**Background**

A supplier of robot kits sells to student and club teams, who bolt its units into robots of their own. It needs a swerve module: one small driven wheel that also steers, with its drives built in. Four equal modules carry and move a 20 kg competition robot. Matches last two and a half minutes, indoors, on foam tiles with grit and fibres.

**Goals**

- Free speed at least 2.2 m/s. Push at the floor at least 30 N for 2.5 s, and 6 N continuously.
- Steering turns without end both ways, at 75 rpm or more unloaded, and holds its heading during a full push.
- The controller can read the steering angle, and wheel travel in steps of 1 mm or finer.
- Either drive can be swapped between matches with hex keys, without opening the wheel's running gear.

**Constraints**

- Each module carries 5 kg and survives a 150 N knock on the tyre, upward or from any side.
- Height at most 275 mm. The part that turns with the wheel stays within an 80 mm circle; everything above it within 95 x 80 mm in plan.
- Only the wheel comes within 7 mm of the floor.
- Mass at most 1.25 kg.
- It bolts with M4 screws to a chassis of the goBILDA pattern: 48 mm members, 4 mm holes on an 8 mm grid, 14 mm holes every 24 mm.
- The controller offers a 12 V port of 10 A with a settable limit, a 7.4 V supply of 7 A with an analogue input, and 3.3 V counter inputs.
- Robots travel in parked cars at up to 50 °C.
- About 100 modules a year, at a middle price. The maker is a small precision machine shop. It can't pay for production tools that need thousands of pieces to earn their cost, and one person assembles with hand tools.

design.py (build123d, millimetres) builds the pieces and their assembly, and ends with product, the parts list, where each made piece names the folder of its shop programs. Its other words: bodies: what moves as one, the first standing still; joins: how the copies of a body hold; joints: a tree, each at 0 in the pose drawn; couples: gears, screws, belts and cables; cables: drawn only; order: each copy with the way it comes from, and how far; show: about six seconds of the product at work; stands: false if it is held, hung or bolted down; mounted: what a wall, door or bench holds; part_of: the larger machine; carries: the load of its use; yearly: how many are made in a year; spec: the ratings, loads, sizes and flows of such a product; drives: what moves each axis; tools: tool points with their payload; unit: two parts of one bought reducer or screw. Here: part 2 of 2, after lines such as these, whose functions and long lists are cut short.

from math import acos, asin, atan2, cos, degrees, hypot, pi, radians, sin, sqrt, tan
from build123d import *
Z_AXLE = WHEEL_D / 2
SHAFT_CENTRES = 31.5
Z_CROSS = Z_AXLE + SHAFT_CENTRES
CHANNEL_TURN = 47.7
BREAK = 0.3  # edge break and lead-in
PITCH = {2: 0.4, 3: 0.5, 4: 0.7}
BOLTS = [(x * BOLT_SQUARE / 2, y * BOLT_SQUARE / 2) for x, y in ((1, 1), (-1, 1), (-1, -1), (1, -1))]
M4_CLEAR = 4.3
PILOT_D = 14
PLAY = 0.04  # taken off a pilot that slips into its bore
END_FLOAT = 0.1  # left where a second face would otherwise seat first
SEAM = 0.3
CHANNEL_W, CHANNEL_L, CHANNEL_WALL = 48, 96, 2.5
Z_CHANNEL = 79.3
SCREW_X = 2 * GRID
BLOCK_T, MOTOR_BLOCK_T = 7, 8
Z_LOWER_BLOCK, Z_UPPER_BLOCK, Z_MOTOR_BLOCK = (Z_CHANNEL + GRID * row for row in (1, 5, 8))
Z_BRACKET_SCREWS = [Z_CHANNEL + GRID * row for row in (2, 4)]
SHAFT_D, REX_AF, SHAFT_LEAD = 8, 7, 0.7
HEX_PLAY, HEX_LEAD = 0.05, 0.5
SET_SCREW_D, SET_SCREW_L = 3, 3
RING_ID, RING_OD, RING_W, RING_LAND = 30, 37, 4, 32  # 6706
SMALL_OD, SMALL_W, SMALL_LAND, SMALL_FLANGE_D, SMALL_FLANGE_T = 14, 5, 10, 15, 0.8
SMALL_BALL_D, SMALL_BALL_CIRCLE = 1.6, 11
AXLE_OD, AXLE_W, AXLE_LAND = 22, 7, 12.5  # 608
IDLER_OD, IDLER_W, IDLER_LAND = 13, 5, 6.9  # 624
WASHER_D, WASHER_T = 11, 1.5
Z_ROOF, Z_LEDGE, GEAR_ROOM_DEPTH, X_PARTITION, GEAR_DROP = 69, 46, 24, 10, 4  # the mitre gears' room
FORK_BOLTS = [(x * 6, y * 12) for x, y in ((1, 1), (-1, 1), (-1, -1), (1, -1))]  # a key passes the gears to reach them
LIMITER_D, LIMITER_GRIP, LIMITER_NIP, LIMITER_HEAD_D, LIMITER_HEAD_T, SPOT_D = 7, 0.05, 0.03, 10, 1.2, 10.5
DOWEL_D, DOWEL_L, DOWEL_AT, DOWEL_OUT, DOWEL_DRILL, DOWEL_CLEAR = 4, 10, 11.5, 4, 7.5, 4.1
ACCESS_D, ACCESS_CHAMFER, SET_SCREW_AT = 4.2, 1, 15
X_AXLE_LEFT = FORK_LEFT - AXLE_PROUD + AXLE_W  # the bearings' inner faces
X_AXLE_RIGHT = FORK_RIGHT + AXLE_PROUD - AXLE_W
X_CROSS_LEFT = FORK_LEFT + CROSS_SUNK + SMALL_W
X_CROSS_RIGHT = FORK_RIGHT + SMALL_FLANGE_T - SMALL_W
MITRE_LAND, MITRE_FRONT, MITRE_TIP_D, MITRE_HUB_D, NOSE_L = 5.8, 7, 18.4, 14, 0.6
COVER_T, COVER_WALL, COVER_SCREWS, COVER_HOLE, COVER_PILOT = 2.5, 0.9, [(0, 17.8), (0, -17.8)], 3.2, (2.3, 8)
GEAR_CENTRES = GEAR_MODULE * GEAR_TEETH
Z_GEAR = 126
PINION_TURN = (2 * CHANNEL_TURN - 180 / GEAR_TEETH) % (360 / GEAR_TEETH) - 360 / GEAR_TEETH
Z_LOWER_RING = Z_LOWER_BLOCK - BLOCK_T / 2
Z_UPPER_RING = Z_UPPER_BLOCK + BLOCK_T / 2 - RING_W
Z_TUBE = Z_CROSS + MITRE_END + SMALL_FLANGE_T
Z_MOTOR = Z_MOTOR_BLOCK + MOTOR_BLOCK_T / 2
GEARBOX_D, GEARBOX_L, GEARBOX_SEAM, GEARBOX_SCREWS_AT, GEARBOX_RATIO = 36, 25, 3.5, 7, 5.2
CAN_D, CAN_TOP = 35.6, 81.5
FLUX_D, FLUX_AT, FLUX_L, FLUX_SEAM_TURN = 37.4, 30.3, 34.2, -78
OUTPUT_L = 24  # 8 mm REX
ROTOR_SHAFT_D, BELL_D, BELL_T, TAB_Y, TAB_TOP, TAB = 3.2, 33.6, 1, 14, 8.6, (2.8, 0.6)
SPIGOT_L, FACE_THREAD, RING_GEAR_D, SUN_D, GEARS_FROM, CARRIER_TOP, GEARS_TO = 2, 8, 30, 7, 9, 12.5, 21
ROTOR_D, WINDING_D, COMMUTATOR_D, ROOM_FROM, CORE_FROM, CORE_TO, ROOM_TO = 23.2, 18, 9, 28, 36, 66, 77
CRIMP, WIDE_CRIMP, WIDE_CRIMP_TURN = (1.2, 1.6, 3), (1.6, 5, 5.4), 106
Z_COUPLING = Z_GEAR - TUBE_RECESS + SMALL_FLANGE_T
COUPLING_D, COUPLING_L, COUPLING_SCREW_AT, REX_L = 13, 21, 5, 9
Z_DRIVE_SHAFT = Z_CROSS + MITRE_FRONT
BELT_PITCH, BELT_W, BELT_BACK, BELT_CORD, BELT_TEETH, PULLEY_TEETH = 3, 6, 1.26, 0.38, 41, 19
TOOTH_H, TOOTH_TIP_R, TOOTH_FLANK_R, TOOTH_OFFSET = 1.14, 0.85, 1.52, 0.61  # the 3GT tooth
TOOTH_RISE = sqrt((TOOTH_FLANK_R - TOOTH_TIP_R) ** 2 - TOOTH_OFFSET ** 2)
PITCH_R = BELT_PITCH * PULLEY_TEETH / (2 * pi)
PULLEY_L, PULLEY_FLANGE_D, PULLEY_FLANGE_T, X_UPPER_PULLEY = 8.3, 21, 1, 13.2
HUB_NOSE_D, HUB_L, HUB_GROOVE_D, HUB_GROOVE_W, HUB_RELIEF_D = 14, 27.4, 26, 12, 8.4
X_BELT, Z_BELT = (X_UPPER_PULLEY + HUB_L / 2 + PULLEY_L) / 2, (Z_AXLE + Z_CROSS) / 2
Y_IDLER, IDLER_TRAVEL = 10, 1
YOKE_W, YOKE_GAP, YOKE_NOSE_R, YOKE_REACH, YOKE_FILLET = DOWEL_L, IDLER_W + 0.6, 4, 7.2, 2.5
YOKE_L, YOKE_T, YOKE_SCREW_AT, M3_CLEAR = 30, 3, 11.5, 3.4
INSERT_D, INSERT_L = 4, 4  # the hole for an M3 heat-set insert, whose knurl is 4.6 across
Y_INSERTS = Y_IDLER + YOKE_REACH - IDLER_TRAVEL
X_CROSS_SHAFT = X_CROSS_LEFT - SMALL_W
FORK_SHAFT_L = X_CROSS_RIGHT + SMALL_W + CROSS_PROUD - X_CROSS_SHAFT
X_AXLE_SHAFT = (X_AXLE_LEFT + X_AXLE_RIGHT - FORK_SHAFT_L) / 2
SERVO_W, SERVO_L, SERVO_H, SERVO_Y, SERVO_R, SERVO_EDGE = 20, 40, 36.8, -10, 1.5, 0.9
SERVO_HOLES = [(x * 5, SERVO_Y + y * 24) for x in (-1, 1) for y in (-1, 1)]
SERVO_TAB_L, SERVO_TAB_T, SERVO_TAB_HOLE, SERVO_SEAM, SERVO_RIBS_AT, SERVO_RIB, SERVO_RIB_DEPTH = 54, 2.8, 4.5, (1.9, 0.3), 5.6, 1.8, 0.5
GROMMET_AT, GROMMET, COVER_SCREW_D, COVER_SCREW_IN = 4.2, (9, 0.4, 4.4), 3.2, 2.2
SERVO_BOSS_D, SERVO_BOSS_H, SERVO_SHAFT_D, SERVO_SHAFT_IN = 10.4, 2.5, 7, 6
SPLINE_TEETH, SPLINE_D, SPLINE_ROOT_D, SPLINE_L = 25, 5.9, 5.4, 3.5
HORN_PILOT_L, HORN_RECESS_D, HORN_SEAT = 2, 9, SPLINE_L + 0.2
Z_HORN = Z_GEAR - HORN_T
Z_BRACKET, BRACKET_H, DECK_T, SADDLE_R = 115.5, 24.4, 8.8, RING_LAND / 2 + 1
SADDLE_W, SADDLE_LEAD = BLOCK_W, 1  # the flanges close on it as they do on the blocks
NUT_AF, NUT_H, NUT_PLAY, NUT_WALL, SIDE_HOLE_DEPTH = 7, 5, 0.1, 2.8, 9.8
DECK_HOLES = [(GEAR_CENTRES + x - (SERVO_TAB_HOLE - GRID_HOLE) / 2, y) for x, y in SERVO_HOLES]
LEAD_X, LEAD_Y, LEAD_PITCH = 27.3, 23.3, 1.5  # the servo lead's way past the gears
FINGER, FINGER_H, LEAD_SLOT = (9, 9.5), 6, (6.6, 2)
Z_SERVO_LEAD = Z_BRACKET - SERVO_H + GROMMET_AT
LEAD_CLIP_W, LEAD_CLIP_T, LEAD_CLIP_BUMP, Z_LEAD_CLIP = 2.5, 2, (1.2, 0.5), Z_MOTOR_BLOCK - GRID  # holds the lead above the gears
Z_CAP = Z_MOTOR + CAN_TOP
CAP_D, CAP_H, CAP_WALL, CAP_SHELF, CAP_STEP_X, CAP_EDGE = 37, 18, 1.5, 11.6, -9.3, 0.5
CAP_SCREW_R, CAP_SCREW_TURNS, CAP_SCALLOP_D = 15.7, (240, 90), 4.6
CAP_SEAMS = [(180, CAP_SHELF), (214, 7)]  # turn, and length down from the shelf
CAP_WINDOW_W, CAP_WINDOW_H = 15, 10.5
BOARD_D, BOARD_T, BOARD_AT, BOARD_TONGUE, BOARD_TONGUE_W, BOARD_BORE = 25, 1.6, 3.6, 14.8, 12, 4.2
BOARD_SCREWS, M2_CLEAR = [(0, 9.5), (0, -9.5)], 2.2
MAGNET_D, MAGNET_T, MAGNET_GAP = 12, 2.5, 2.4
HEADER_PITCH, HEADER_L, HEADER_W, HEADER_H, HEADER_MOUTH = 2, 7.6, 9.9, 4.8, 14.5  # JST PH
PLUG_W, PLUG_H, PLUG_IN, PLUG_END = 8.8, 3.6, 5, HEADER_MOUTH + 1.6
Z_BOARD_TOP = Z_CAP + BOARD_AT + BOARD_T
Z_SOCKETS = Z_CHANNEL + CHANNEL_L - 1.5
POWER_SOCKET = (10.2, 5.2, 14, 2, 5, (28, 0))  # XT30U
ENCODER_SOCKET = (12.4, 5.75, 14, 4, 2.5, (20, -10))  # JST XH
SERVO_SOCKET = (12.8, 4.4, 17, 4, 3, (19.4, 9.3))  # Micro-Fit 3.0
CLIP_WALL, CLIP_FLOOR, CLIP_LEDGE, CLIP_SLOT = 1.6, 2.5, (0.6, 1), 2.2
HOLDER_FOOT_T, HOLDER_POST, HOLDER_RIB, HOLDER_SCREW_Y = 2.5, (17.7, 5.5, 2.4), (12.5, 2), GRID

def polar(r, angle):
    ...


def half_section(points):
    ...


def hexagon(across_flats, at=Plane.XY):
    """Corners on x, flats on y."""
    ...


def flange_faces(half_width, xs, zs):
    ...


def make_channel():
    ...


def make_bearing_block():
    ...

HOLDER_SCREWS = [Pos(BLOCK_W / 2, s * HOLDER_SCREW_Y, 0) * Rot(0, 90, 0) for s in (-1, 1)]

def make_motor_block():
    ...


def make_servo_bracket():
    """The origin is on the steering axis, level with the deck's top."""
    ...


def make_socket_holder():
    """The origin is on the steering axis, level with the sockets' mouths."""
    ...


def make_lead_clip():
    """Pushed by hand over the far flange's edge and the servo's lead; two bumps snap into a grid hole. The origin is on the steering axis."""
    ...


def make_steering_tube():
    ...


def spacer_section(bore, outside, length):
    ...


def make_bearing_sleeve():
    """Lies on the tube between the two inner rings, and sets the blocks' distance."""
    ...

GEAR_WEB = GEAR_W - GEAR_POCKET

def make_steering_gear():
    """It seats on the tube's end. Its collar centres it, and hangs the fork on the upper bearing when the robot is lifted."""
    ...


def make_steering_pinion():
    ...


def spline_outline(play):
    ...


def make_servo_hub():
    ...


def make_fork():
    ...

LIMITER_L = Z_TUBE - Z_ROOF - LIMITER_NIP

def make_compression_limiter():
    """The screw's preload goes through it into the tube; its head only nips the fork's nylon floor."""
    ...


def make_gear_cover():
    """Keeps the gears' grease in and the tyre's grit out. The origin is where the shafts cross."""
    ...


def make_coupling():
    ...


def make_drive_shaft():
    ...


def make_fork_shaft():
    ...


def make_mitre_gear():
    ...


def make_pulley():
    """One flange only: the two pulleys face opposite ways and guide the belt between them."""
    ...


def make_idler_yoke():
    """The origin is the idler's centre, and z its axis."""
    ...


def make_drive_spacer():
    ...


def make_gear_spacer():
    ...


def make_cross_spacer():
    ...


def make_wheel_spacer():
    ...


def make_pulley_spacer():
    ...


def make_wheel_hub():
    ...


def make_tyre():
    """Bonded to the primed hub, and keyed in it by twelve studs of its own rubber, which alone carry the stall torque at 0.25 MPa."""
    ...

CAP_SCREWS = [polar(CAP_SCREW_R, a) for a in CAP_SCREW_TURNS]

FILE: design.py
def make_encoder_cap():
    inside = CAP_D / 2 - CAP_WALL
    with BuildPart() as cap:
        Cylinder(CAP_D / 2, CAP_H, align=(Align.CENTER, Align.CENTER, Align.MIN))
        chamfer(cap.faces().sort_by(Axis.Z)[-1].edges(), CAP_EDGE)
        with BuildSketch(Plane.XY.offset(CAP_SHELF)):
            with Locations((CAP_STEP_X, 0)):
                Rectangle(CAP_D, CAP_D, align=(Align.MAX, Align.CENTER))
            with Locations(*CAP_SCREWS):
                Circle(CAP_SCALLOP_D / 2)
            with Locations((CAP_SCREWS[0][0], CAP_SCREWS[0][1] + CAP_SCALLOP_D / 2)):
                Rectangle(CAP_D, CAP_D, align=Align.MAX)
            with Locations(CAP_SCREWS[1]):
                Rectangle(CAP_SCALLOP_D, CAP_D, align=(Align.CENTER, Align.MIN))
        extrude(amount=CAP_H, mode=Mode.SUBTRACT)
        # Hollow, with a pillar under each screw
        with BuildSketch():
            Circle(inside)
            with Locations(*CAP_SCREWS):
                Circle(CAP_SCALLOP_D / 2, mode=Mode.SUBTRACT)
        extrude(amount=CAP_SHELF - CAP_WALL, mode=Mode.SUBTRACT)
        with BuildSketch():
            Circle(inside)
            with Locations((CAP_STEP_X + CAP_WALL, 0)):
                Rectangle(CAP_D, CAP_D, align=(Align.MAX, Align.CENTER), mode=Mode.SUBTRACT)
            with Locations(*CAP_SCREWS):
                Circle(CAP_SCALLOP_D / 2 + CAP_WALL, mode=Mode.SUBTRACT)
        extrude(amount=CAP_H - CAP_WALL, mode=Mode.SUBTRACT)
        for turn, length in CAP_SEAMS:
            with Locations((0, 0, CAP_SHELF)), PolarLocations(CAP_D / 2, 1, turn):
                Box(2 * SEAM, SEAM, 2 * length, mode=Mode.SUBTRACT)
        with Locations(*CAP_SCREWS):
            Hole(M2_CLEAR / 2)
        # The leads leave by a window toward the channel's open side
        with Locations(Rot(0, 0, CHANNEL_TURN) * Pos(inside, 0, 0)):
            Box(4 * CAP_WALL, CAP_WINDOW_W, 2 * CAP_WINDOW_H, mode=Mode.SUBTRACT)
    return cap.part


def make_encoder_board():
    with BuildPart() as board:
        with BuildSketch():
            Circle(BOARD_D / 2)
            Rectangle(BOARD_TONGUE, BOARD_TONGUE_W, align=(Align.MIN, Align.CENTER))
        extrude(amount=BOARD_T)
        Hole(BOARD_BORE / 2)
        with Locations(*BOARD_SCREWS):
            Hole(M2_CLEAR / 2)
    return board.part


def make_gearbox():
    bore, spigot = SHAFT_D / 2 + 0.1, (PILOT_D - PLAY) / 2
    with BuildPart() as gearbox:
        revolve(half_section([(bore, -SPIGOT_L), (spigot, -SPIGOT_L, BREAK), (spigot, 0), (CAN_D / 2, 0, 0.5), (CAN_D / 2, GEARBOX_SEAM), (GEARBOX_D / 2, GEARBOX_SEAM),
                              (GEARBOX_D / 2, GEARBOX_L), (bore, GEARBOX_L), (bore, GEARS_TO), (RING_GEAR_D / 2, GEARS_TO), (RING_GEAR_D / 2, GEARS_FROM), (bore, GEARS_FROM)]), Axis.Z)
        with Locations(*BOLTS):
            Hole(2, FACE_THREAD)
        # Four countersunk screws hold its front plate
        for turn in range(0, 360, 90):
            with BuildSketch(Plane.YZ.rotated((0, 0, turn)).offset(GEARBOX_D / 2)), Locations((0, GEARBOX_SCREWS_AT)):
                Circle(2.8)
                Circle(2.4, mode=Mode.SUBTRACT)
                RegularPolygon(1, 6, major_radius=False)
            extrude(amount=-1, mode=Mode.SUBTRACT)
    return gearbox.part


def make_gearbox_output():
    """The shaft, the carrier and its three planets."""
    carrier = RING_GEAR_D / 2 - 1
    with BuildPart() as output:
        revolve(half_section([(0, -OUTPUT_L), (SHAFT_D / 2, -OUTPUT_L, 0.8), (SHAFT_D / 2, GEARS_FROM + END_FLOAT), (carrier, GEARS_FROM + END_FLOAT),
                              (carrier, CARRIER_TOP), (0, CARRIER_TOP)]), Axis.Z)
        with BuildSketch(Plane.XY.offset(-OUTPUT_L)):
            Circle(SHAFT_D)
            RegularPolygon(REX_AF / 2, 6, major_radius=False, mode=Mode.SUBTRACT)
        extrude(amount=OUTPUT_L - SPIGOT_L, mode=Mode.SUBTRACT)
        with BuildSketch(Plane.XY.offset(CARRIER_TOP)), PolarLocations((RING_GEAR_D + SUN_D) / 4, 3):
            Circle((RING_GEAR_D - SUN_D) / 4 - END_FLOAT)
        extrude(amount=GEARS_TO - CARRIER_TOP - 0.5)
    return output.part


MOTOR_CAP_SCREWS = [polar(CAP_SCREW_R, a - CHANNEL_TURN) for a in CAP_SCREW_TURNS]


def make_motor():
    bore, bell, magnets, shell = ROTOR_SHAFT_D / 2 + 0.03, CAN_TOP + BELL_T, ROTOR_D / 2 + 0.4, CAN_D / 2 - 1
    board_screw, cap_screw = make_screw("pan", 2, 6), make_screw("pan", 2, 16)
    with BuildPart() as motor:
        revolve(half_section([(bore, GEARBOX_L), (CAN_D / 2, GEARBOX_L), (CAN_D / 2, CAN_TOP), (BELL_D / 2, CAN_TOP), (BELL_D / 2, bell), (bore, bell), (bore, ROOM_TO),
                              (magnets, ROOM_TO), (magnets, CORE_FROM), (shell, CORE_FROM), (shell, ROOM_FROM), (bore, ROOM_FROM)]), Axis.Z)
        # The end bell has two posts for the board, and the two terminals
        with BuildSketch(Plane.XY.offset(bell)), Locations(*BOARD_SCREWS):
            Circle(2)
        extrude(amount=BOARD_AT - BELL_T)
        with BuildSketch(Plane.XY.offset(bell)), Locations((0, TAB_Y), (0, -TAB_Y)):
            Rectangle(*TAB)
        extrude(amount=TAB_TOP - BELL_T)
        with Locations(*[(x, y, bell) for x, y in MOTOR_CAP_SCREWS]):
            Hole(CAP_SCALLOP_D / 2 + END_FLOAT, BELL_T)
        # The screws of its board and its cap
        with Locations(*[(x, y, CAN_TOP + BOARD_AT + BOARD_T) for x, y in BOARD_SCREWS]):
            add(board_screw)
        with Locations(*[(x, y, CAN_TOP + CAP_SHELF) for x, y in MOTOR_CAP_SCREWS]):
            add(cap_screw)
        # The can has a seam, and is crimped over its end bell
        with Locations((-CAN_D / 2, 0, GEARBOX_L)):
            Box(2 * SEAM, SEAM, CAN_TOP - GEARBOX_L, align=(Align.CENTER, Align.CENTER, Align.MIN), mode=Mode.SUBTRACT)
        with Locations((0, 0, CAN_TOP)):
            with PolarLocations(CAN_D / 2, 4):
                Box(*CRIMP, mode=Mode.SUBTRACT)
            with PolarLocations(CAN_D / 2, 1, WIDE_CRIMP_TURN - CHANNEL_TURN):
                Box(*WIDE_CRIMP, mode=Mode.SUBTRACT)
    return motor.part


def make_flux_ring():
    with BuildPart() as ring:
        with BuildSketch():
            Circle(FLUX_D / 2)
            Circle(CAN_D / 2, mode=Mode.SUBTRACT)
            Rectangle(FLUX_D, 0.3, align=(Align.MIN, Align.CENTER), mode=Mode.SUBTRACT)
        extrude(amount=FLUX_L)
    return ring.part


def make_armature():
    """Sun gear, shaft, windings, core and commutator."""
    shaft, top = ROTOR_SHAFT_D / 2, CAN_TOP + BOARD_AT + BOARD_T + MAGNET_GAP + MAGNET_T
    steps = [(SUN_D / 2, CARRIER_TOP + 0.5), (shaft, GEARS_TO - 0.5), (2 * shaft, ROOM_FROM + END_FLOAT), (WINDING_D / 2, CORE_FROM - 4), (ROTOR_D / 2, CORE_FROM),
             (WINDING_D / 2, CORE_TO), (COMMUTATOR_D / 2, CORE_TO + 4), (shaft, ROOM_TO - END_FLOAT), (0, top)]
    with BuildPart() as armature:
        revolve(half_section([(r, z) for (before, _), (after, z) in zip([(0, 0)] + steps, steps) for r in (before, after)]), Axis.Z)
    return armature.part


def make_encoder_magnet():
    with BuildPart() as magnet:
        revolve(half_section(spacer_section(ROTOR_SHAFT_D - 0.04, MAGNET_D, MAGNET_T)), Axis.Z)
    return magnet.part


def make_servo():
    """The origin is on the output's axis, on top of the case."""
    with BuildPart() as servo:
        with BuildSketch(), Locations((0, SERVO_Y)):
            RectangleRounded(SERVO_W, SERVO_L, SERVO_R)
        extrude(amount=-SERVO_H)
        chamfer(servo.faces().sort_by(Axis.Z)[0].edges(), SERVO_EDGE)
        # The bottom cover's seam and screws, and the cooling ribs
        for at, height in [SERVO_SEAM] + [(SERVO_RIBS_AT + 2 * k * SERVO_RIB, SERVO_RIB) for k in range(4)]:
            with BuildSketch(Plane.XY.offset(at - SERVO_H)), Locations((0, SERVO_Y)):
                Rectangle(2 * SERVO_W, 2 * SERVO_L)
                RectangleRounded(SERVO_W - 2 * SERVO_RIB_DEPTH, SERVO_L - 2 * SERVO_RIB_DEPTH, SERVO_R, mode=Mode.SUBTRACT)
            extrude(amount=height, mode=Mode.SUBTRACT)
        with BuildSketch(Plane.XY.offset(-SERVO_H)), Locations((0, SERVO_Y)), GridLocations(SERVO_W - 2 * COVER_SCREW_IN, SERVO_L - 2 * COVER_SCREW_IN, 2, 2):
            Circle(COVER_SCREW_D / 2 + 0.4)
            Circle(COVER_SCREW_D / 2, mode=Mode.SUBTRACT)
        extrude(amount=1, mode=Mode.SUBTRACT)
        with BuildSketch(Plane.XY.offset(-DECK_T)):
            with Locations((0, SERVO_Y)):
                RectangleRounded(SERVO_W - 1, SERVO_TAB_L, SERVO_R)
            with Locations(*SERVO_HOLES):
                Circle(SERVO_TAB_HOLE / 2, mode=Mode.SUBTRACT)
        extrude(amount=-SERVO_TAB_T)
        with Locations((0, SERVO_Y + SERVO_L / 2, GROMMET_AT - SERVO_H)):
            Box(GROMMET[0], 2 * GROMMET[1], GROMMET[2])
        Cylinder(SERVO_BOSS_D / 2, SERVO_BOSS_H, align=(Align.CENTER, Align.CENTER, Align.MIN))
        Hole(SERVO_SHAFT_D / 2 + 0.05, SERVO_SHAFT_IN + 0.1)
    return servo.part


def make_servo_output():
    with BuildPart() as output:
        Cylinder(SERVO_SHAFT_D / 2, Z_HORN - Z_BRACKET + SERVO_SHAFT_IN, align=(Align.CENTER, Align.CENTER, Align.MAX))
        with BuildSketch():
            Polygon(*spline_outline(0), align=None)
        extrude(amount=SPLINE_L)
        with Locations((0, 0, SPLINE_L)):
            Hole(1.5, 7)
    return output.part


def belt_line(out):
    """The belt's way round, so far outside its cords, from the top of the upper pulley; x points to the axle."""
    half, r, idler_r = SHAFT_CENTRES / 2, PITCH_R + out, IDLER_OD / 2 + BELT_BACK - BELT_CORD - out
    wrap = degrees(asin((r + idler_r) / hypot(half, Y_IDLER)) - atan2(Y_IDLER, half))
    with BuildLine() as line:
        top = CenterArc((-half, 0), r, 180, 90)
        lower = CenterArc((half, 0), r, -90, 180 + wrap)
        idler = CenterArc((0, Y_IDLER), idler_r, wrap - 90, -2 * wrap)
        upper = CenterArc((-half, 0), r, 90 - wrap, 90 + wrap)
        runs = [Line(a @ 1, b @ 0) for a, b in ((top, lower), (lower, idler), (idler, upper))]
    return [top, runs[0], lower, runs[1], idler, runs[2], upper]


def belt_tooth():
    """The origin is on the cords, and y points into the pulley."""
    tip = Vector(0, BELT_CORD + TOOTH_H - TOOTH_TIP_R)
    flank = tip - Vector(TOOTH_OFFSET, TOOTH_RISE)
    foot, shoulder = flank + Vector(TOOTH_FLANK_R, 0), tip + (tip - flank).normalized() * TOOTH_TIP_R
    with BuildSketch() as sketch:
        with BuildLine():
            Polyline((0, 0), (foot.X, 0), foot)
            RadiusArc(foot, shoulder, -TOOTH_FLANK_R)
            RadiusArc(shoulder, tip + Vector(0, TOOTH_TIP_R), -TOOTH_TIP_R)
            mirror(about=Plane.YZ)
        make_face()
    return sketch.sketch


def make_belt():
    cords, tooth, places = belt_line(0), belt_tooth(), []
    step, along = sum(part.length for part in cords) / BELT_TEETH, 0
    for part in cords:
        while (at := ((len(places) + 0.5) * step - along) / part.length) < 1:
            places.append(Location(part @ at, degrees(atan2((part % at).Y, (part % at).X))))
        along += part.length
    outside, inside = belt_line(BELT_BACK - BELT_CORD), belt_line(-BELT_CORD)
    with BuildPart() as belt:
        with BuildSketch():
            make_face([part.edge() for part in outside])
            make_face([part.edge() for part in inside], mode=Mode.SUBTRACT)
            with Locations(*places):
                add(tooth)
        extrude(amount=BELT_W / 2, both=True)
    return belt.part


def make_inner_ring(bore, land, width):
    with BuildPart() as ring:
        revolve(half_section([(bore / 2, 0, 0.2), (land / 2, 0), (land / 2, width), (bore / 2, width, 0.2)]), Axis.Z)
    return ring.part


def make_rex_inner_ring():
    with BuildPart() as ring:
        revolve(half_section([(REX_AF / 2, 0, HEX_LEAD), (SMALL_LAND / 2, 0), (SMALL_LAND / 2, SMALL_W), (REX_AF / 2, SMALL_W, HEX_LEAD)]), Axis.Z)
        extrude(hexagon(REX_AF + HEX_PLAY), SMALL_W, mode=Mode.SUBTRACT)
        with Locations((0, 0, SMALL_W / 2)):
            Torus(SMALL_BALL_CIRCLE / 2, SMALL_BALL_D / 2 + PLAY, mode=Mode.SUBTRACT)
    return ring.part


def make_outer_ring(land, outside, width, rim, flange=None):
    """With its balls and sunk shields; a flange lies at z = 0."""
    bore, face = land / 2 + 0.1, outside / 2 - rim
    foot = [(flange[0] / 2, 0), (flange[0] / 2, flange[1]), (outside / 2, flange[1])] if flange else [(outside / 2, 0, 0.2)]
    with BuildPart() as ring:
        revolve(half_section([(bore, 0.2), (face, 0.2), (face, 0), *foot, (outside / 2, width, 0.2), (face, width), (face, width - 0.2), (bore, width - 0.2)]), Axis.Z)
    return ring.part


def make_rex_outer_ring():
    """Its row of balls runs in the inner ring's groove, and keeps that ring in both ways."""
    with BuildPart() as ring:
        add(make_outer_ring(SMALL_LAND, SMALL_OD, SMALL_W, 0.8, (SMALL_FLANGE_D, SMALL_FLANGE_T)))
        with Locations((0, 0, SMALL_W / 2)):
            Torus(SMALL_BALL_CIRCLE / 2, SMALL_BALL_D / 2)
    return ring.part


def make_plain_outer_ring(land, outside, width):
    bore = land / 2 + BREAK
    with BuildPart() as ring:
        revolve(half_section([(bore, 0), (outside / 2, 0, BREAK), (outside / 2, width, BREAK), (bore, width)]), Axis.Z)
    return ring.part


def make_washer(bore, outside, thickness):
    with BuildPart() as washer:
        Cylinder(outside / 2, thickness, align=(Align.CENTER, Align.CENTER, Align.MIN))
        Hole(bore / 2)
    return washer.part


def make_insert():
    with BuildPart() as insert:
        Cylinder(INSERT_D / 2, INSERT_L, align=(Align.CENTER, Align.CENTER, Align.MAX))
        Hole(1.5)
    return insert.part


def make_lock_nut():
    with BuildPart() as nut:
        extrude(hexagon(NUT_AF), 3.2)
        revolve(half_section([(0, 0), (4.05, 0, 0.5), (4.05, 3.2, 0.5), (3.3, 3.2), (3.3, NUT_H, 0.5), (0, NUT_H)]), Axis.Z, mode=Mode.INTERSECT)
        revolve(half_section([(0, 3.2), (3.3, 3.2), (3.3, NUT_H, 0.5), (0, NUT_H)]), Axis.Z)
        Hole(2)
    return nut.part


SCREW_HEADS = {"cap": {4: (7, 4, 3)}, "button": {3: (5.7, 1.65, 2), 4: (7.6, 2.2, 2.5)}, "pan": {2: (4, 1.6, 1.2)}}  # across, high, key


def make_screw(kind, d, length):
    across, high, key = SCREW_HEADS[kind][d]
    with BuildPart() as screw:
        with BuildSketch(Plane.XZ):
            with BuildLine():
                rim = {"cap": 0.9, "button": 0.15, "pan": 0.45}[kind] * high
                top = (across / 2 - 0.1 * high, high) if kind == "cap" else (0.7 * key, high)
                Polyline(top, (0, high), (0, -length), (0.38 * d, -length), (d / 2, 0.12 * d - length), (d / 2, 0), (across / 2, 0), (across / 2, rim))
                RadiusArc(top, (across / 2, rim), 0.65 * across)
            make_face()
        revolve(axis=Axis.Z)
        extrude(hexagon(key, Plane.XY.offset(high)), -0.55 * high, mode=Mode.SUBTRACT)
    return screw.part


def make_cover_screw():
    with BuildPart() as screw:
        revolve(half_section([(0, -9.5), (0.3, -9.5), (1.45, -7.2), (1.45, 0), (2.75, 0), (2.75, 2.4, 1), (0, 2.4)]), Axis.Z)
        with Locations((0, 0, 2.4)), PolarLocations(0, 2, 0, 180):
            Box(3, 0.7, 2.8, mode=Mode.SUBTRACT)
    return screw.part


def make_set_screw():
    with BuildPart() as screw:
        revolve(half_section([(0, -SET_SCREW_L), (SET_SCREW_D / 2, -SET_SCREW_L, 0.35), (SET_SCREW_D / 2, 0), (0, 0)]), Axis.Z)
        extrude(hexagon(SET_SCREW_D / 2), -1.2, mode=Mode.SUBTRACT)
    return screw.part


def make_dowel():
    with BuildPart() as dowel:
        revolve(half_section([(0, 0), (DOWEL_D / 2, 0, 0.4), (DOWEL_D / 2, DOWEL_L, 0.4), (0, DOWEL_L)]), Axis.Z)
    return dowel.part


def make_board_header():
    with BuildPart() as header:
        with Locations((HEADER_MOUTH, 0, HEADER_H / 2)):
            Box(HEADER_L, HEADER_W, HEADER_H, align=(Align.MAX, Align.CENTER, Align.CENTER))
            Box(2 * PLUG_IN, PLUG_W, PLUG_H, mode=Mode.SUBTRACT)
    return header.part


def make_encoder_plug():
    with BuildPart() as plug:
        with Locations((PLUG_END, 0, HEADER_H / 2)):
            Box(PLUG_END - HEADER_MOUTH + PLUG_IN, PLUG_W + PLAY, PLUG_H + PLAY, align=(Align.MAX, Align.CENTER, Align.CENTER))
            Box(1, HEADER_W, HEADER_H - BREAK, align=(Align.MAX, Align.CENTER, Align.CENTER))
    return plug.part


def make_socket(socket):
    """A keyed wire-to-wire housing; the origin is at its mouth, on the narrow face toward the gearbox."""
    width, thickness, length, poles, pitch = socket[:5]
    with BuildPart() as housing:
        Box(width, thickness, length, align=(Align.MIN, Align.CENTER, Align.MAX))
        with BuildSketch() as mouth, Locations((width / 2, 0)):
            Rectangle(width - 0.25 * thickness, 0.75 * thickness)
            chamfer(mouth.vertices().sort_by(Axis.X)[:2], thickness / 5)
            with GridLocations(pitch, 1, poles, 1):
                Circle(pitch / 6, mode=Mode.SUBTRACT)
        extrude(amount=-6, mode=Mode.SUBTRACT)
    return housing.part


# ---- Places

FRAME = Rot(0, 0, CHANNEL_TURN)
FLIP = Rot(180, 0, 0)
RIGHT, LEFT, FRONT, BACK = Rot(0, 90, 0), Rot(0, -90, 0), Rot(90, 0, 0), Rot(-90, 0, 0)
SERVO_AT = FRAME * Pos(GEAR_CENTRES, 0, 0)
PINION_AT = SERVO_AT * Rot(0, 0, PINION_TURN - CHANNEL_TURN)
MOTOR_AT = FRAME * Pos(0, 0, Z_MOTOR)
SOCKETS_AT = FRAME * Pos(0, 0, Z_SOCKETS)
RING_PLACES = [Pos(0, 0, Z_LOWER_RING), Pos(0, 0, Z_UPPER_RING)]
SMALL_PLACES = [Pos(0, 0, Z_TUBE - SMALL_FLANGE_T), Pos(0, 0, Z_COUPLING) * FLIP, Pos(X_CROSS_LEFT, 0, Z_CROSS) * LEFT, Pos(X_CROSS_RIGHT + SMALL_W, 0, Z_CROSS) * LEFT]
AXLE_PLACES = [Pos(X_AXLE_LEFT, 0, Z_AXLE) * LEFT, Pos(X_AXLE_RIGHT, 0, Z_AXLE) * RIGHT]
END_PLACES = [Pos(X_CROSS_SHAFT, 0, Z_CROSS) * LEFT, Pos(X_CROSS_SHAFT + FORK_SHAFT_L, 0, Z_CROSS) * RIGHT, *[at * Pos(0, 0, AXLE_W) for at in AXLE_PLACES]]
SET_SCREW_PLACES = [Pos(x, -REX_AF / 2 - SET_SCREW_L, z) * FRONT for x, z in ((0, Z_COUPLING + COUPLING_SCREW_AT), (0, Z_CROSS + SET_SCREW_AT), (-SET_SCREW_AT, Z_CROSS))]
CHANNEL_SCREWS = flange_faces(CHANNEL_W / 2, (-SCREW_X, SCREW_X), (Z_LOWER_BLOCK, Z_UPPER_BLOCK)) + flange_faces(CHANNEL_W / 2, (-SCREW_X, SCREW_X), [Z_MOTOR_BLOCK])
CHANNEL_SCREWS += [Pos(HOLDER_FOOT_T, 0, Z_MOTOR_BLOCK) * at for at in HOLDER_SCREWS]
SERVO_SCREWS = [Pos(x, y, Z_BRACKET - DECK_T - SERVO_TAB_T) * FLIP for x, y in DECK_HOLES] + flange_faces(CHANNEL_W / 2, [SCREW_X], Z_BRACKET_SCREWS)
NUT_PLACES = [Pos(x, y, Z_BRACKET - NUT_H) for x, y in DECK_HOLES] + [at * FLIP * Rot(0, 0, 90) for at in flange_faces(SADDLE_W / 2 - NUT_WALL, [SCREW_X], Z_BRACKET_SCREWS)]
IDLER_AT = Pos(X_BELT, Y_IDLER, Z_BELT) * RIGHT
YOKE_SCREWS = [Pos(X_BELT, 0, Z_BELT + s * YOKE_SCREW_AT) * BACK for s in (-1, 1)]

if __name__ == "__main__":
    bearing_block, mitre_gear, pulley, fork_shaft = make_bearing_block(), make_mitre_gear(), make_pulley(), make_fork_shaft()
    ring_inner, ring_outer = make_inner_ring(RING_ID, RING_LAND, RING_W), make_outer_ring(RING_LAND, RING_OD, RING_W, 1)
    small_inner, small_outer = make_rex_inner_ring(), make_rex_outer_ring()
    axle_inner, axle_outer = make_washer(SHAFT_D, AXLE_LAND, AXLE_W), make_plain_outer_ring(AXLE_LAND, AXLE_OD, AXLE_W)
    channel_screw, servo_screw, motor_screw = make_screw("cap", 4, 8), make_screw("cap", 4, 12), make_screw("cap", 4, 14)
    end_screw, pinion_screw, tube_screw = make_screw("button", 4, 8), make_screw("button", 4, 10), make_screw("button", 4, 12)
    end_washer, lock_nut, insert, dowel = make_washer(M4_CLEAR, WASHER_D, WASHER_T), make_lock_nut(), make_insert(), make_dowel()
    limiter, cover_screw, yoke_screw, set_screw = make_compression_limiter(), make_cover_screw(), make_screw("button", 3, 8), make_set_screw()
    assembly = Compound(children=[
        FRAME * Pos(0, 0, Z_CHANNEL) * make_channel(),  # Channel-1
        FRAME * Pos(0, 0, Z_LOWER_BLOCK) * bearing_block,  # Bearing block-1
        FRAME * Pos(0, 0, Z_UPPER_BLOCK) * FLIP * bearing_block,  # Bearing block-2
        FRAME * Pos(0, 0, Z_MOTOR_BLOCK) * make_motor_block(),  # Motor block-1
        *[FRAME * at * channel_screw for at in CHANNEL_SCREWS],  # Channel screw
        MOTOR_AT * make_gearbox(),  # Gearbox-1
        Pos(0, 0, Z_MOTOR) * make_gearbox_output(),  # Gearbox output-1
        MOTOR_AT * make_motor(),  # Motor-1
        MOTOR_AT * make_armature(),  # Armature-1
        Pos(0, 0, Z_MOTOR + FLUX_AT) * Rot(0, 0, FLUX_SEAM_TURN) * make_flux_ring(),  # Flux ring-1
        *[MOTOR_AT * Pos(x, y, -MOTOR_BLOCK_T) * FLIP * motor_screw for x, y in BOLTS],  # Motor screw
        FRAME * Pos(0, 0, Z_CAP + BOARD_AT) * make_encoder_board(),  # Encoder board-1
        FRAME * Pos(0, 0, Z_BOARD_TOP) * make_board_header(),  # Board header-1
        FRAME * Pos(0, 0, Z_BOARD_TOP) * make_encoder_plug(),  # Encoder plug-1
        Pos(0, 0, Z_BOARD_TOP + MAGNET_GAP) * make_encoder_magnet(),  # Encoder magnet-1
        Pos(0, 0, Z_CAP) * make_encoder_cap(),  # Encoder cap-1
        SOCKETS_AT * make_socket_holder(),  # Socket holder-1
        SOCKETS_AT * Pos(POWER_SOCKET[5]) * make_socket(POWER_SOCKET),  # Power socket-1
        SOCKETS_AT * Pos(ENCODER_SOCKET[5]) * make_socket(ENCODER_SOCKET),  # Encoder socket-1
        SOCKETS_AT * Pos(SERVO_SOCKET[5]) * make_socket(SERVO_SOCKET),  # Servo socket-1
        FRAME * Pos(0, 0, Z_LEAD_CLIP) * make_lead_clip(),  # Lead clip-1
        FRAME * Pos(0, 0, Z_BRACKET) * make_servo_bracket(),  # Servo bracket-1
        *[FRAME * at * lock_nut for at in NUT_PLACES],  # Lock nut
        SERVO_AT * Pos(0, 0, Z_BRACKET) * make_servo(),  # Servo-1
        *[FRAME * at * servo_screw for at in SERVO_SCREWS],  # Servo screw
        PINION_AT * Pos(0, 0, Z_HORN) * make_servo_output(),  # Servo output-1
        PINION_AT * Pos(0, 0, Z_HORN) * make_servo_hub(),  # Servo hub-1
        PINION_AT * Pos(0, 0, Z_HORN + HORN_SEAT) * make_washer(3.2, 7, 0.5),  # Hub washer-1
        PINION_AT * Pos(0, 0, Z_HORN + HORN_SEAT + 0.5) * make_screw("button", 3, 6),  # Hub screw-1
        PINION_AT * Pos(0, 0, Z_GEAR) * make_steering_pinion(),  # Steering pinion-1
        *[PINION_AT * Pos(x, y, Z_GEAR + GEAR_WEB) * pinion_screw for x, y in BOLTS],  # Pinion screw
        *[at * ring_inner for at in RING_PLACES],  # Steering bearing inner
        *[at * ring_outer for at in RING_PLACES],  # Steering bearing outer
        Pos(0, 0, Z_TUBE) * make_steering_tube(),  # Steering tube-1
        Pos(-DOWEL_AT, 0, Z_TUBE - DOWEL_OUT) * dowel,  # Dowel-1
        Pos(0, 0, Z_LOWER_RING + RING_W) * make_bearing_sleeve(),  # Bearing sleeve-1
        Pos(0, 0, Z_GEAR) * make_steering_gear(),  # Steering gear-1
        *[Pos(x, y, Z_GEAR + GEAR_WEB) * tube_screw for x, y in BOLTS],  # Tube screw
        Pos(0, 0, 0) * make_fork(),  # Fork-1
        *[Pos(x, y, Z_TUBE - LIMITER_L) * limiter for x, y in FORK_BOLTS],  # Compression limiter
        *[Pos(x, y, Z_TUBE - LIMITER_L - LIMITER_HEAD_T) * FLIP * tube_screw for x, y in FORK_BOLTS],  # Tube screw
        Pos(0, 0, Z_CROSS) * make_gear_cover(),  # Gear cover-1
        *[Pos(x, y, Z_LEDGE - COVER_T) * FLIP * cover_screw for x, y in COVER_SCREWS],  # Cover screw
        *[at * small_inner for at in SMALL_PLACES],  # Shaft bearing inner
        *[at * small_outer for at in SMALL_PLACES],  # Shaft bearing outer
        Pos(0, 0, Z_TUBE - SMALL_FLANGE_T + SMALL_W) * make_drive_spacer(),  # Drive spacer-1
        Pos(0, 0, Z_COUPLING) * make_coupling(),  # Coupling-1
        Pos(0, 0, Z_DRIVE_SHAFT) * make_drive_shaft(),  # Drive shaft-1
        Pos(0, 0, Z_CROSS) * Rot(0, 180, 0) * mitre_gear,  # Mitre gear-1
        Pos(0, 0, Z_CROSS) * RIGHT * mitre_gear,  # Mitre gear-2
        *[at * set_screw for at in SET_SCREW_PLACES],  # Set screw
        Pos(X_CROSS_SHAFT, 0, Z_CROSS) * RIGHT * fork_shaft,  # Fork shaft-1

        Pos(-MITRE_FRONT, 0, Z_CROSS) * RIGHT * make_gear_spacer(),  # Gear spacer-1
        Pos(X_UPPER_PULLEY, 0, Z_CROSS) * RIGHT * pulley,  # Pulley-1
        Pos(X_CROSS_RIGHT, 0, Z_CROSS) * LEFT * make_cross_spacer(),  # Cross spacer-1
        Pos(X_BELT, 0, Z_BELT) * RIGHT * make_belt(),  # Belt-1
        IDLER_AT * make_idler_yoke(),  # Idler yoke-1
        IDLER_AT * Pos(0, 0, -DOWEL_L / 2) * dowel,  # Dowel-2
        IDLER_AT * Pos(0, 0, -IDLER_W / 2) * make_washer(DOWEL_D, IDLER_LAND, IDLER_W),  # Idler bearing inner-1
        IDLER_AT * Pos(0, 0, -IDLER_W / 2) * make_plain_outer_ring(IDLER_LAND, IDLER_OD, IDLER_W),  # Idler bearing outer-1
        *[at * Pos(0, 0, Y_INSERTS) * insert for at in YOKE_SCREWS],  # Yoke insert
        *[at * Pos(0, 0, Y_IDLER + YOKE_REACH + YOKE_T) * yoke_screw for at in YOKE_SCREWS],  # Yoke screw
        Pos(HUB_L / 2 + PULLEY_L, 0, Z_AXLE) * LEFT * pulley,  # Pulley-2
        Pos(X_AXLE_SHAFT, 0, Z_AXLE) * RIGHT * fork_shaft,  # Fork shaft-2
        Pos(0, 0, Z_AXLE) * RIGHT * make_wheel_hub(),  # Wheel hub-1
        Pos(0, 0, Z_AXLE) * RIGHT * make_tyre(),  # Tyre-1
        Pos(-HUB_L / 2, 0, Z_AXLE) * LEFT * make_wheel_spacer(),  # Wheel spacer-1
        Pos(HUB_L / 2 + PULLEY_L, 0, Z_AXLE) * RIGHT * make_pulley_spacer(),  # Pulley spacer-1
        *[at * axle_inner for at in AXLE_PLACES],  # Axle bearing inner
        *[at * axle_outer for at in AXLE_PLACES],  # Axle bearing outer
        *[at * end_washer for at in END_PLACES],  # End washer
        *[at * Pos(0, 0, WASHER_T) * end_screw for at in END_PLACES],  # End screw
    ])


# ---- Product

def copies(name, *numbers):
    return [f"{name}-{n}" for n in numbers]


def framed(x, y, z):
    """From the channel's frame into the product's."""
    c, s = polar(1, CHANNEL_TURN)
    return [round(c * x - s * y, 3), round(s * x + c * y, 3), round(z, 3)]


def made(name, material, finish):
    return {name: {"folder": name.lower().replace(" ", "_"), "material": material, "finish": finish}}


def female(d, start, end):
    return {"male": False, "d": d, "pitch": PITCH[d], "from": list(start), "to": list(end)}


def put(names, way=None, travel=30):
    names = [names] if isinstance(names, str) else names
    return {"put": names, "from": way, "travel": travel} if way else {"put": names}


def bearing(name, n):
    return [f"{name} bearing inner-{n}", f"{name} bearing outer-{n}"]


def lead(d, colour, way):
    return {"d": d, "finish": f"{colour} plastic", "through": [["frame", framed(*at), framed(*toward)] for at, toward in way]}


UP, DOWN, EAST, WEST, NORTH, SOUTH = [0, 0, 1], [0, 0, -1], [1, 0, 0], [-1, 0, 0], [0, 1, 0], [0, -1, 0]
OPEN_SIDE, FAR_SIDE, NEAR_SIDE = framed(*EAST), framed(*NORTH), framed(*SOUTH)
Z_LEADS = Z_BOARD_TOP + HEADER_H / 2
POWER_X, SIGNAL_X = 20, 21.5  # the leads run down the back of the motor


def pole(socket, place):
    """Where a lead enters its socket, so many pitches from the middle."""
    width, _, length, _, pitch, (x, y) = socket
    return x + width / 2 + place * pitch, y, Z_SOCKETS - length


def loop_up(x, y, end):
    """Down behind the holder, round a half circle under its floor, and up into a socket."""
    dx, dy, z = end[0] - x, end[1] - y, end[2] - CLIP_FLOOR
    across = hypot(dx, dy)
    return [((x, y, Z_SOCKETS + CLIP_FLOOR), DOWN), ((x, y, z), DOWN), ((x + dx / 2, y + dy / 2, z - across / 2), (dx / across, dy / across, 0)), ((*end[:2], z), UP), (end, UP)]


def motor_lead(side, colour):
    bend, wide, beside, close = 6, side * 6.2, side * 4.5, side + 2.6
    return lead(1.8, colour, [((1.4, side * TAB_Y, Z_LEADS), (0.42, -side * 0.91, 0)), ((POWER_X - bend, wide, Z_LEADS), EAST), ((POWER_X, beside, Z_LEADS - bend), DOWN),
                              ((POWER_X, close, Z_MOTOR + FLUX_AT + FLUX_L / 2), DOWN), *loop_up(POWER_X, close, pole(POWER_SOCKET, side / 2))])


def encoder_lead(place, colour):
    wide, close = place * HEADER_PITCH, place * 1.1 - 1.8
    return lead(1, colour, [((PLUG_END, wide, Z_LEADS), EAST), ((SIGNAL_X, wide, Z_LEADS - SIGNAL_X + PLUG_END), DOWN),
                            ((SIGNAL_X, close, Z_MOTOR + FLUX_AT + FLUX_L), DOWN), *loop_up(SIGNAL_X, close, pole(ENCODER_SOCKET, place))])


def servo_lead(place, colour):
    bend, off, end, (c, s) = 6, place * LEAD_PITCH, pole(SERVO_SOCKET, place), polar(1, 40)
    slant = ((GEAR_CENTRES + LEAD_X) / 2 + off * c, LEAD_Y, (Z_SERVO_LEAD + bend + Z_BRACKET - FINGER_H) / 2 + off * s), (-s, 0, c)
    return lead(1.4, colour, [((GEAR_CENTRES + off, SERVO_Y + SERVO_L / 2 + GROMMET[1], Z_SERVO_LEAD), NORTH), ((GEAR_CENTRES + off, LEAD_Y - bend, Z_SERVO_LEAD), NORTH),
                              ((GEAR_CENTRES + off, LEAD_Y, Z_SERVO_LEAD + bend), UP), slant, ((LEAD_X + off, LEAD_Y, Z_BRACKET - FINGER_H), UP),
                              ((LEAD_X + off, LEAD_Y, Z_LEAD_CLIP + LEAD_CLIP_W / 2), UP), ((LEAD_X + off + 1, HOLDER_RIB[0] + 1, Z_MOTOR - 1), (-0.2, -0.7, 0.7)),
                              ((*end[:2], end[2] - CLIP_FLOOR), UP), (end, UP)])


ALUMINIUM, GEAR_ALLOY, STAINLESS = "aluminium 6061-T6", "aluminium 7075-T6", "stainless steel 303"
GEARMOTOR = "brushed DC motor 12 V 2 A with planetary gearbox 5.2:1 and capped 28-count Hall encoder, 1150 rpm free, 0.77 N m and 9.2 A stalled, 8 mm REX shaft"
SERVO = "standard-size endless servo 7.4 V, 3.3 N m and 6 A stalled, 85 rpm, with angle output"
STEERING_BEARING, SHAFT_BEARING = "ball bearing 6706-ZZ 30x37x4", "flanged ball bearing ZZ with 8 mm REX bore, 14 outside, 5 wide"
GEARMOTOR_PARTS = ["Gearbox-1", "Gearbox output-1", "Motor-1", "Armature-1", "Flux ring-1", "Encoder board-1", "Board header-1", "Encoder magnet-1", "Encoder cap-1"]

product = {
    "name": "Coaxial swerve module",
    "yearly": 100,
    "pieces": {
        **made("Channel", "aluminium 6063-T6", "aluminium"),
        **made("Bearing block", ALUMINIUM, "aluminium"),
        **made("Motor block", ALUMINIUM, "aluminium"),
        **made("Steering tube", ALUMINIUM, "aluminium"),
        **made("Bearing sleeve", ALUMINIUM, "aluminium"),
        **made("Steering gear", GEAR_ALLOY, "aluminium"),
        **made("Steering pinion", GEAR_ALLOY, "aluminium"),
        **made("Servo hub", GEAR_ALLOY, "aluminium"),
        **made("Servo bracket", "PETG", "#0b0bec plastic"),
        **made("Fork", "PA12", "#7aa4ff plastic"),
        **made("Gear cover", "PA12", "#7aa4ff plastic"),
        **made("Socket holder", "PA12", "white plastic"),
        **made("Lead clip", "PA12", "white plastic"),
        **made("Coupling", GEAR_ALLOY, "aluminium"),
        **made("Drive shaft", STAINLESS, "stainless steel"),
        **made("Fork shaft", STAINLESS, "stainless steel"),
        **made("Mitre gear", "case-hardening steel 16MnCr5", "steel"),
        **made("Pulley", ALUMINIUM, "aluminium"),
        **made("Drive spacer", ALUMINIUM, "aluminium"),
        **made("Gear spacer", ALUMINIUM, "aluminium"),
        **made("Cross spacer", ALUMINIUM, "aluminium"),
        **made("Wheel spacer", ALUMINIUM, "aluminium"),
        **made("Pulley spacer", ALUMINIUM, "aluminium"),
        **made("Wheel hub", ALUMINIUM, "aluminium"),
        **made("Tyre", "rubber NR", "#c8cbd0 rubber"),
        **made("Compression limiter", ALUMINIUM, "aluminium"),
        **made("Idler yoke", ALUMINIUM, "aluminium"),
        "Gearbox": {"bought": GEARMOTOR, "finish": "zinc steel", "grams": 110, "threads": [female(4, (x, y, 0), (x, y, FACE_THREAD)) for x, y in BOLTS]},
        "Gearbox output": {"bought": GEARMOTOR, "finish": "steel", "grams": 46},
        "Motor": {"bought": GEARMOTOR, "finish": "zinc steel", "grams": 122},
        "Armature": {"bought": GEARMOTOR, "finish": "copper", "grams": 85},
        "Flux ring": {"bought": GEARMOTOR, "finish": "zinc steel", "grams": 27},
        "Encoder board": {"bought": GEARMOTOR, "finish": "green plastic", "grams": 1.5},
        "Board header": {"bought": GEARMOTOR, "finish": "white plastic", "grams": 0.3},
        "Encoder magnet": {"bought": GEARMOTOR, "finish": "dark grey plastic", "grams": 1},
        "Encoder cap": {"bought": GEARMOTOR, "finish": "white plastic", "grams": 4},
        "Servo": {"bought": SERVO, "finish": "#45453f paint", "grams": 76},
        "Servo output": {"bought": SERVO, "finish": "steel", "grams": 4, "threads": [female(3, (0, 0, SPLINE_L), (0, 0, SPLINE_L - 7))]},
        "Belt": {"bought": "timing belt 123-3GT-6", "finish": "black rubber", "material": "rubber CR", "grams": 2},
        "Steering bearing inner": {"bought": STEERING_BEARING, "finish": "steel", "grams": 3},
        "Steering bearing outer": {"bought": STEERING_BEARING, "finish": "steel", "grams": 5},
        "Shaft bearing inner": {"bought": SHAFT_BEARING, "finish": "steel", "grams": 1},
        "Shaft bearing outer": {"bought": SHAFT_BEARING, "finish": "steel", "grams": 2},
        "Axle bearing inner": {"bought": "BEARING 608", "grams": 4},
        "Axle bearing outer": {"bought": "BEARING 608", "grams": 8},
        "Idler bearing inner": {"bought": "BEARING 624", "grams": 1},
        "Idler bearing outer": {"bought": "BEARING 624", "grams": 2},
        "Encoder plug": {"bought": "JST PH plug PHR-4, 2 A", "finish": "white plastic", "grams": 0.2},
        "Power socket": {"bought": "XT30U connector, 2 poles, 15 A", "finish": "yellow plastic", "grams": 1},
        "Encoder socket": {"bought": "XH wire-to-wire connector, 4 poles, 3 A", "finish": "white plastic", "grams": 0.7},
        "Servo socket": {"bought": "Micro-Fit 3.0 wire-to-wire connector, 4 poles, 7 A", "finish": "black plastic", "grams": 1},
        "Dowel": {"bought": "ISO2338 4x10"},
        "Channel screw": {"bought": "ISO4762 M4x8", "finish": "zinc steel"},
        "Servo screw": {"bought": "ISO4762 M4x12", "finish": "zinc steel"},
        "Motor screw": {"bought": "ISO4762 M4x14", "finish": "zinc steel"},
        "End screw": {"bought": "ISO7380 M4x8", "finish": "zinc steel"},
        "Pinion screw": {"bought": "ISO7380 M4x10", "finish": "zinc steel"},
        "Tube screw": {"bought": "ISO7380 M4x12", "finish": "zinc steel"},
        "Hub screw": {"bought": "ISO7380 M3x6", "finish": "zinc steel"},
        "Yoke screw": {"bought": "ISO7380 M3x8", "finish": "zinc steel"},
        "Cover screw": {"bought": "TAPPING 2.9x9.5"},
        "Set screw": {"bought": "ISO4026 M3x3", "finish": "zinc steel"},
        "Hub washer": {"bought": "ISO7089 M3"},
        "End washer": {"bought": "steel washer 4.3 x 11 x 1.5", "finish": "zinc steel", "material": "mild steel S235", "grams": 1},
        "Lock nut": {"bought": "ISO10511 M4"},
        "Yoke insert": {"bought": "INSERT M3x4"},
    },
    "bodies": {
        "frame": ["Channel-1"],
        "fork": ["Fork-1", "Steering tube-1", "Dowel-1", "Bearing sleeve-1", "Steering gear-1", *copies("Tube screw", *range(1, 9)), *copies("Steering bearing inner", 1, 2),
                 *copies("Shaft bearing outer", 1, 2, 3, 4), *copies("Axle bearing outer", 1, 2), "Belt-1", *copies("Compression limiter", 1, 2, 3, 4),
                 "Gear cover-1", *copies("Cover screw", 1, 2), "Idler yoke-1", "Dowel-2", "Idler bearing inner-1", *copies("Yoke insert", 1, 2), *copies("Yoke screw", 1, 2)],
        "idler": ["Idler bearing outer-1"],
        "pinion": ["Servo output-1", "Servo hub-1", "Hub washer-1", "Hub screw-1", "Steering pinion-1", *copies("Pinion screw", 1, 2, 3, 4)],
        "rotor": ["Armature-1", "Encoder magnet-1"],
        "drive shaft": ["Drive shaft-1", "Drive spacer-1", "Coupling-1", "Gearbox output-1", "Mitre gear-1", *copies("Set screw", 1, 2), *copies("Shaft bearing inner", 1, 2)],
        "cross shaft": ["Fork shaft-1", "Mitre gear-2", "Set screw-3", "Gear spacer-1", "Pulley-1", "Cross spacer-1", *copies("Shaft bearing inner", 3, 4),
                        *copies("End washer", 1, 2), *copies("End screw", 1, 2)],
        "wheel": ["Fork shaft-2", "Wheel hub-1", "Tyre-1", "Pulley-2", "Wheel spacer-1", "Pulley spacer-1", *copies("Axle bearing inner", 1, 2),
                  *copies("End washer", 3, 4), *copies("End screw", 3, 4)],
    },
    # Screws in tapped metal take threadlocker; the PETG bracket, which it would crack, has lock nuts instead.
    # Hexagons, the spline and the limiters carry the torque; the set screws only place their hubs.
    "joins": [
        *[[f"Steering bearing outer-{n}", f"Bearing block-{n}", "press"] for n in (1, 2)],
        *[[ring, "Steering tube-1", "press"] for ring in copies("Shaft bearing outer", 1, 2)],
        *[[ring, "Fork-1", "press"] for ring in copies("Shaft bearing outer", 3, 4) + copies("Axle bearing outer", 1, 2)],
        *[[limiter, "Fork-1", "press"] for limiter in copies("Compression limiter", 1, 2, 3, 4)],
        *[[insert, "Fork-1", "press"] for insert in copies("Yoke insert", 1, 2)],  # knurled and melted in
        ["Dowel-1", "Steering tube-1", "press"],
        ["Dowel-2", "Idler yoke-1", "press"],
        ["Idler bearing inner-1", "Dowel-2", "press"],  # m6 in the bearing's bore, centred between two shims as it is pressed
        *[[socket, "Socket holder-1", "snap"] for socket in ("Power socket-1", "Encoder socket-1", "Servo socket-1")],
        *[[f"End screw-{n}", f"Fork shaft-{(n + 1) // 2}", "glue"] for n in (1, 2, 3, 4)],  # medium threadlocker, as the shafts turn both ways
        ["Tyre-1", "Wheel hub-1", "overmould"],
        ["Lead clip-1", "Channel-1", "snap"],
        ["Encoder plug-1", "Board header-1", "press"],  # a friction lock that is unplugged by hand
    ],
    "joints": [
        {"name": "steer", "type": "hinge", "on": "frame", "moves": "fork", "at": [0, 0, Z_LOWER_BLOCK], "axis": UP},
        {"name": "pinion", "type": "hinge", "on": "frame", "moves": "pinion", "at": framed(GEAR_CENTRES, 0, Z_BRACKET), "axis": UP},
        {"name": "wheel", "type": "hinge", "on": "fork", "moves": "wheel", "at": [0, 0, Z_AXLE], "axis": EAST},
        {"name": "cross shaft", "type": "hinge", "on": "fork", "moves": "cross shaft", "at": [0, 0, Z_CROSS], "axis": EAST},
        {"name": "idler", "type": "hinge", "on": "fork", "moves": "idler", "at": [X_BELT, Y_IDLER, Z_BELT], "axis": EAST},
        {"name": "drive shaft", "type": "hinge", "on": "fork", "moves": "drive shaft", "at": [0, 0, Z_TUBE], "axis": UP},
        {"name": "rotor", "type": "hinge", "on": "frame", "moves": "rotor", "at": [0, 0, Z_CAP], "axis": UP},
    ],
    "couples": [
        {"follows": "pinion", "drive": "steer", "ratio": -1, "between": ["Steering pinion-1", "Steering gear-1"]},
        {"follows": "cross shaft", "drive": "wheel", "between": ["Pulley-1", "Pulley-2"], "belt": "Belt-1"},
        {"follows": "idler", "drive": "wheel", "between": ["Idler bearing outer-1", "Pulley-2"], "belt": "Belt-1", "crossed": True},
        {"follows": "drive shaft", "drive": "cross shaft", "ratio": 1, "between": ["Mitre gear-1", "Mitre gear-2"]},
        {"follows": "rotor", "drive": "drive shaft", "ratio": GEARBOX_RATIO, "between": ["Armature-1", "Gearbox output-1"], "unit": True},
    ],
    # Steering: 3.3 N m through one spur mesh, against 0.2 of tyre scrub and the wheel drive's reaction, 0.77 at most.
    # Wheel: 0.15 N m at 2 A and 0.77 stalled, less a tenth in the mitre gears and the belt: 34 N at the floor, and 2.5 m/s running free.
    "drives": [
        {"joint": "steer", "by": ["Servo-1", "Servo output-1"], "rated": 1, "peak": 3.1, "speed": 510},
        {"joint": "wheel", "by": ["Motor-1", "Armature-1"], "rated": 0.14, "peak": 0.7, "speed": 6900, "with": "steer"},
    ],
    "tools": [{"on": "Fork-1", "at": [0, 0, 0], "payload_kg": 5}],
    # The chassis holds the battery, a 20 A fuse, the main switch that stops everything, and the controller.
    # 12 V, 9.2 A stalled: H-bridge port > Power socket > two 18 AWG leads > the motor's tabs
    #   The drive stalls before the tyre slips, so the port is set to pass 9.2 A for 3 s (10 K in the armature), and 2 A rms over any minute.
    # 3.3 V, 10 mA: encoder port > Encoder socket > four 26 AWG leads (supply, A, B, ground) > Encoder plug > Encoder board
    # 7.4 V, 6 A stalled: servo regulator and an analogue input > Servo socket > four 20 AWG leads (supply, ground, pulse, angle) > Servo
    "cables": [
        motor_lead(1, "red"), motor_lead(-1, "black"),
        *[encoder_lead(k - 1.5, colour) for k, colour in enumerate(("red", "yellow", "white", "black"))],
        *[servo_lead(k - 1.5, colour) for k, colour in enumerate(("black", "red", "white", "yellow"))],
    ],
    "order": [
        {"group": "lower block", "steps": [put("Bearing block-1"), put(bearing("Steering", 1), DOWN, 10)]},
        {"group": "upper block", "steps": [put("Bearing block-2"), put(bearing("Steering", 2), UP, 10)]},
        {"group": "drive shaft", "steps": [put("Drive shaft-1"), put("Coupling-1", UP, 15), put("Set screw-1", SOUTH, 10)]},
        # The left bearing is drawn into its seat by a bolt from outside.
        {"group": "fork", "steps": [
            put("Fork-1"), put(copies("Yoke insert", 1, 2), NORTH, 15), put(copies("Compression limiter", 1, 2, 3, 4), DOWN, 70),
            {"put": bearing("Shaft", 3), "path": [[13, 0, 0], [0, 0, -60]]}]},
        # This set screw is started here, and tightened through the fork's front hole: only its key passes between the limiters.
        {"group": "upper mitre", "steps": [put("Mitre gear-1"), put("Set screw-2", SOUTH, 10)]},
        {"group": "idler", "steps": [put("Idler yoke-1"), put(bearing("Idler", 1), SOUTH, 15), put("Dowel-2", EAST, 15)]},
        {"group": "belt stage", "steps": [put("Pulley-1"), put("Belt-1", EAST, 12), put("Pulley-2", EAST, 12)]},
        {"group": "wheel", "steps": [put("Wheel hub-1"), put("Tyre-1", EAST)]},
        {"group": "pod", "steps": [
            put("Steering tube-1"), put("Dowel-1", DOWN, 10), put(bearing("Shaft", 1), DOWN, 10), put("Drive spacer-1", UP, 55), put(bearing("Shaft", 2), UP, 25),
            put("@lower block", UP, 60), put("Bearing sleeve-1", UP, 50), put("@upper block", UP, 20),
            put("@drive shaft", UP, 80), put("Steering gear-1", UP, 20), put(copies("Tube screw", 1, 2, 3, 4), UP, 20),
            put("@fork", DOWN, 30), put(copies("Tube screw", 5, 6, 7, 8), DOWN, 70),
            # From here the pod stands on its head, and each part is laid in its nest.
            put("@upper mitre", DOWN, 75),
            {"put": ["Mitre gear-2"], "path": [[0, 0, -GEAR_DROP], [8, 0, 0], [0, 0, -55]]},
            {"put": ["Gear spacer-1"], "path": [[2, 0, 0], [0, 0, -60]]},
            # The shaft is turned as it goes in, and finds one hexagon at a time: the bearing's in the open, the meshed gear's, and the pulley's, held by the slack belt.
            put("@belt stage", DOWN, 65), put("Fork shaft-1", WEST, 65), put("Set screw-3", SOUTH),
            put("Cross spacer-1", EAST, 15), put(bearing("Shaft", 4), EAST, 15),
            # The gears get 1 g of tacky NLGI 2 silicone grease, which doesn't swell rubber.
            put("Gear cover-1", DOWN, 45), put(copies("Cover screw", 1, 2), DOWN, 50),
            # The axle is started in its right bearing and the pulley, which frees a hand for the wheel, and is then pushed home.
            put("Pulley spacer-1", EAST, 15), put(bearing("Axle", 2), EAST, 15), put("@wheel", DOWN, 45), put("Fork shaft-2", EAST, 65),
            put("Wheel spacer-1", WEST, 20), put(bearing("Axle", 1), WEST, 15),
            put(copies("End washer", 1, 3), WEST, 10), put(copies("End screw", 1, 3), WEST, 15),
            put(copies("End washer", 2, 4), EAST, 10), put(copies("End screw", 2, 4), EAST, 15),
            put("@idler", NORTH, 25), put(copies("Yoke screw", 1, 2), NORTH, 15)]},
        {"group": "gearmotor", "steps": [
            put(GEARMOTOR_PARTS), put("Encoder plug-1", OPEN_SIDE, 15), put("Motor block-1", DOWN, 35), put(copies("Motor screw", 1, 2, 3, 4), DOWN),
            put("Socket holder-1", OPEN_SIDE, 15), put(copies("Channel screw", 13, 14), OPEN_SIDE, 12)]},
        {"group": "servo", "steps": [
            put("Servo bracket-1"), put(copies("Lock nut", 1, 2, 3, 4, 6, 8), UP, 12), put(copies("Lock nut", 5, 7), DOWN, 12),
            # The servo is held against the window's back wall as its screws are tightened.
            put(["Servo-1", "Servo output-1"], OPEN_SIDE, 30), put(copies("Servo screw", 1, 2, 3, 4), DOWN, 40),
            put("Servo hub-1", UP, 10), put("Hub washer-1", UP, 10), put("Hub screw-1", UP, 15),
            put("Steering pinion-1", UP, 10), put(copies("Pinion screw", 1, 2, 3, 4), UP, 15)]},
        # The three blocks are pushed against the web as their screws are tightened, which lines the motor up with the drive shaft.
        put("Channel-1"),
        put("@pod", OPEN_SIDE, 70), put(copies("Channel screw", 1, 2, 3, 4), NEAR_SIDE, 12),
        put("@gearmotor", UP, 60), put(copies("Channel screw", 9, 10), NEAR_SIDE, 12),
        # The far flange is screwed last, so that it can still spring as the bracket's saddle goes in.
        put("@servo", OPEN_SIDE, 40), put(copies("Servo screw", 5, 6), NEAR_SIDE, 15),
        put(copies("Channel screw", 5, 6, 7, 8, 11, 12), FAR_SIDE, 12), put(copies("Servo screw", 7, 8), FAR_SIDE, 15),
        # Each socket comes on its unit's leads and unclips by hand: the gearmotor or, with its lead's clip pulled off, the servo comes off by four screws.
        put(["Power socket-1", "Encoder socket-1", "Servo socket-1"], OPEN_SIDE, 25),
        put("Lead clip-1", OPEN_SIDE, 25),
    ],
    "show": [
        {"move": {"wheel": 720}, "seconds": 1.5},
        {"move": {"steer": 90, "wheel": 1080}, "seconds": 1.2},
        {"move": {"wheel": 1800}, "seconds": 1.2},
        {"move": {"steer": -135, "wheel": 1440}, "seconds": 1.6},
        {"move": {"steer": 0, "wheel": 720}, "seconds": 1.2},
    ],
    "carries": [{"on": ["Tyre-1"], "newtons": 150, "way": UP}],
    "stands": False,
    "mounted": ["Channel-1"],
    "part_of": "swerve chassis of a competition robot",
    # The loads are the two stall torques, and a knock on the tyre along and across the axle.
    "spec": {"grams": 1000, "volts": 12, "size": [None, None, Z_CAP + CAP_H],
             "loads": [{"joint": "wheel", "newton_metres": 0.7}, {"joint": "steer", "newton_metres": 3.1},
                       *[{"on": "Tyre-1", "newtons": 150, "way": way, "at": [0, 0, 0]} for way in (EAST, NORTH)]]},
}
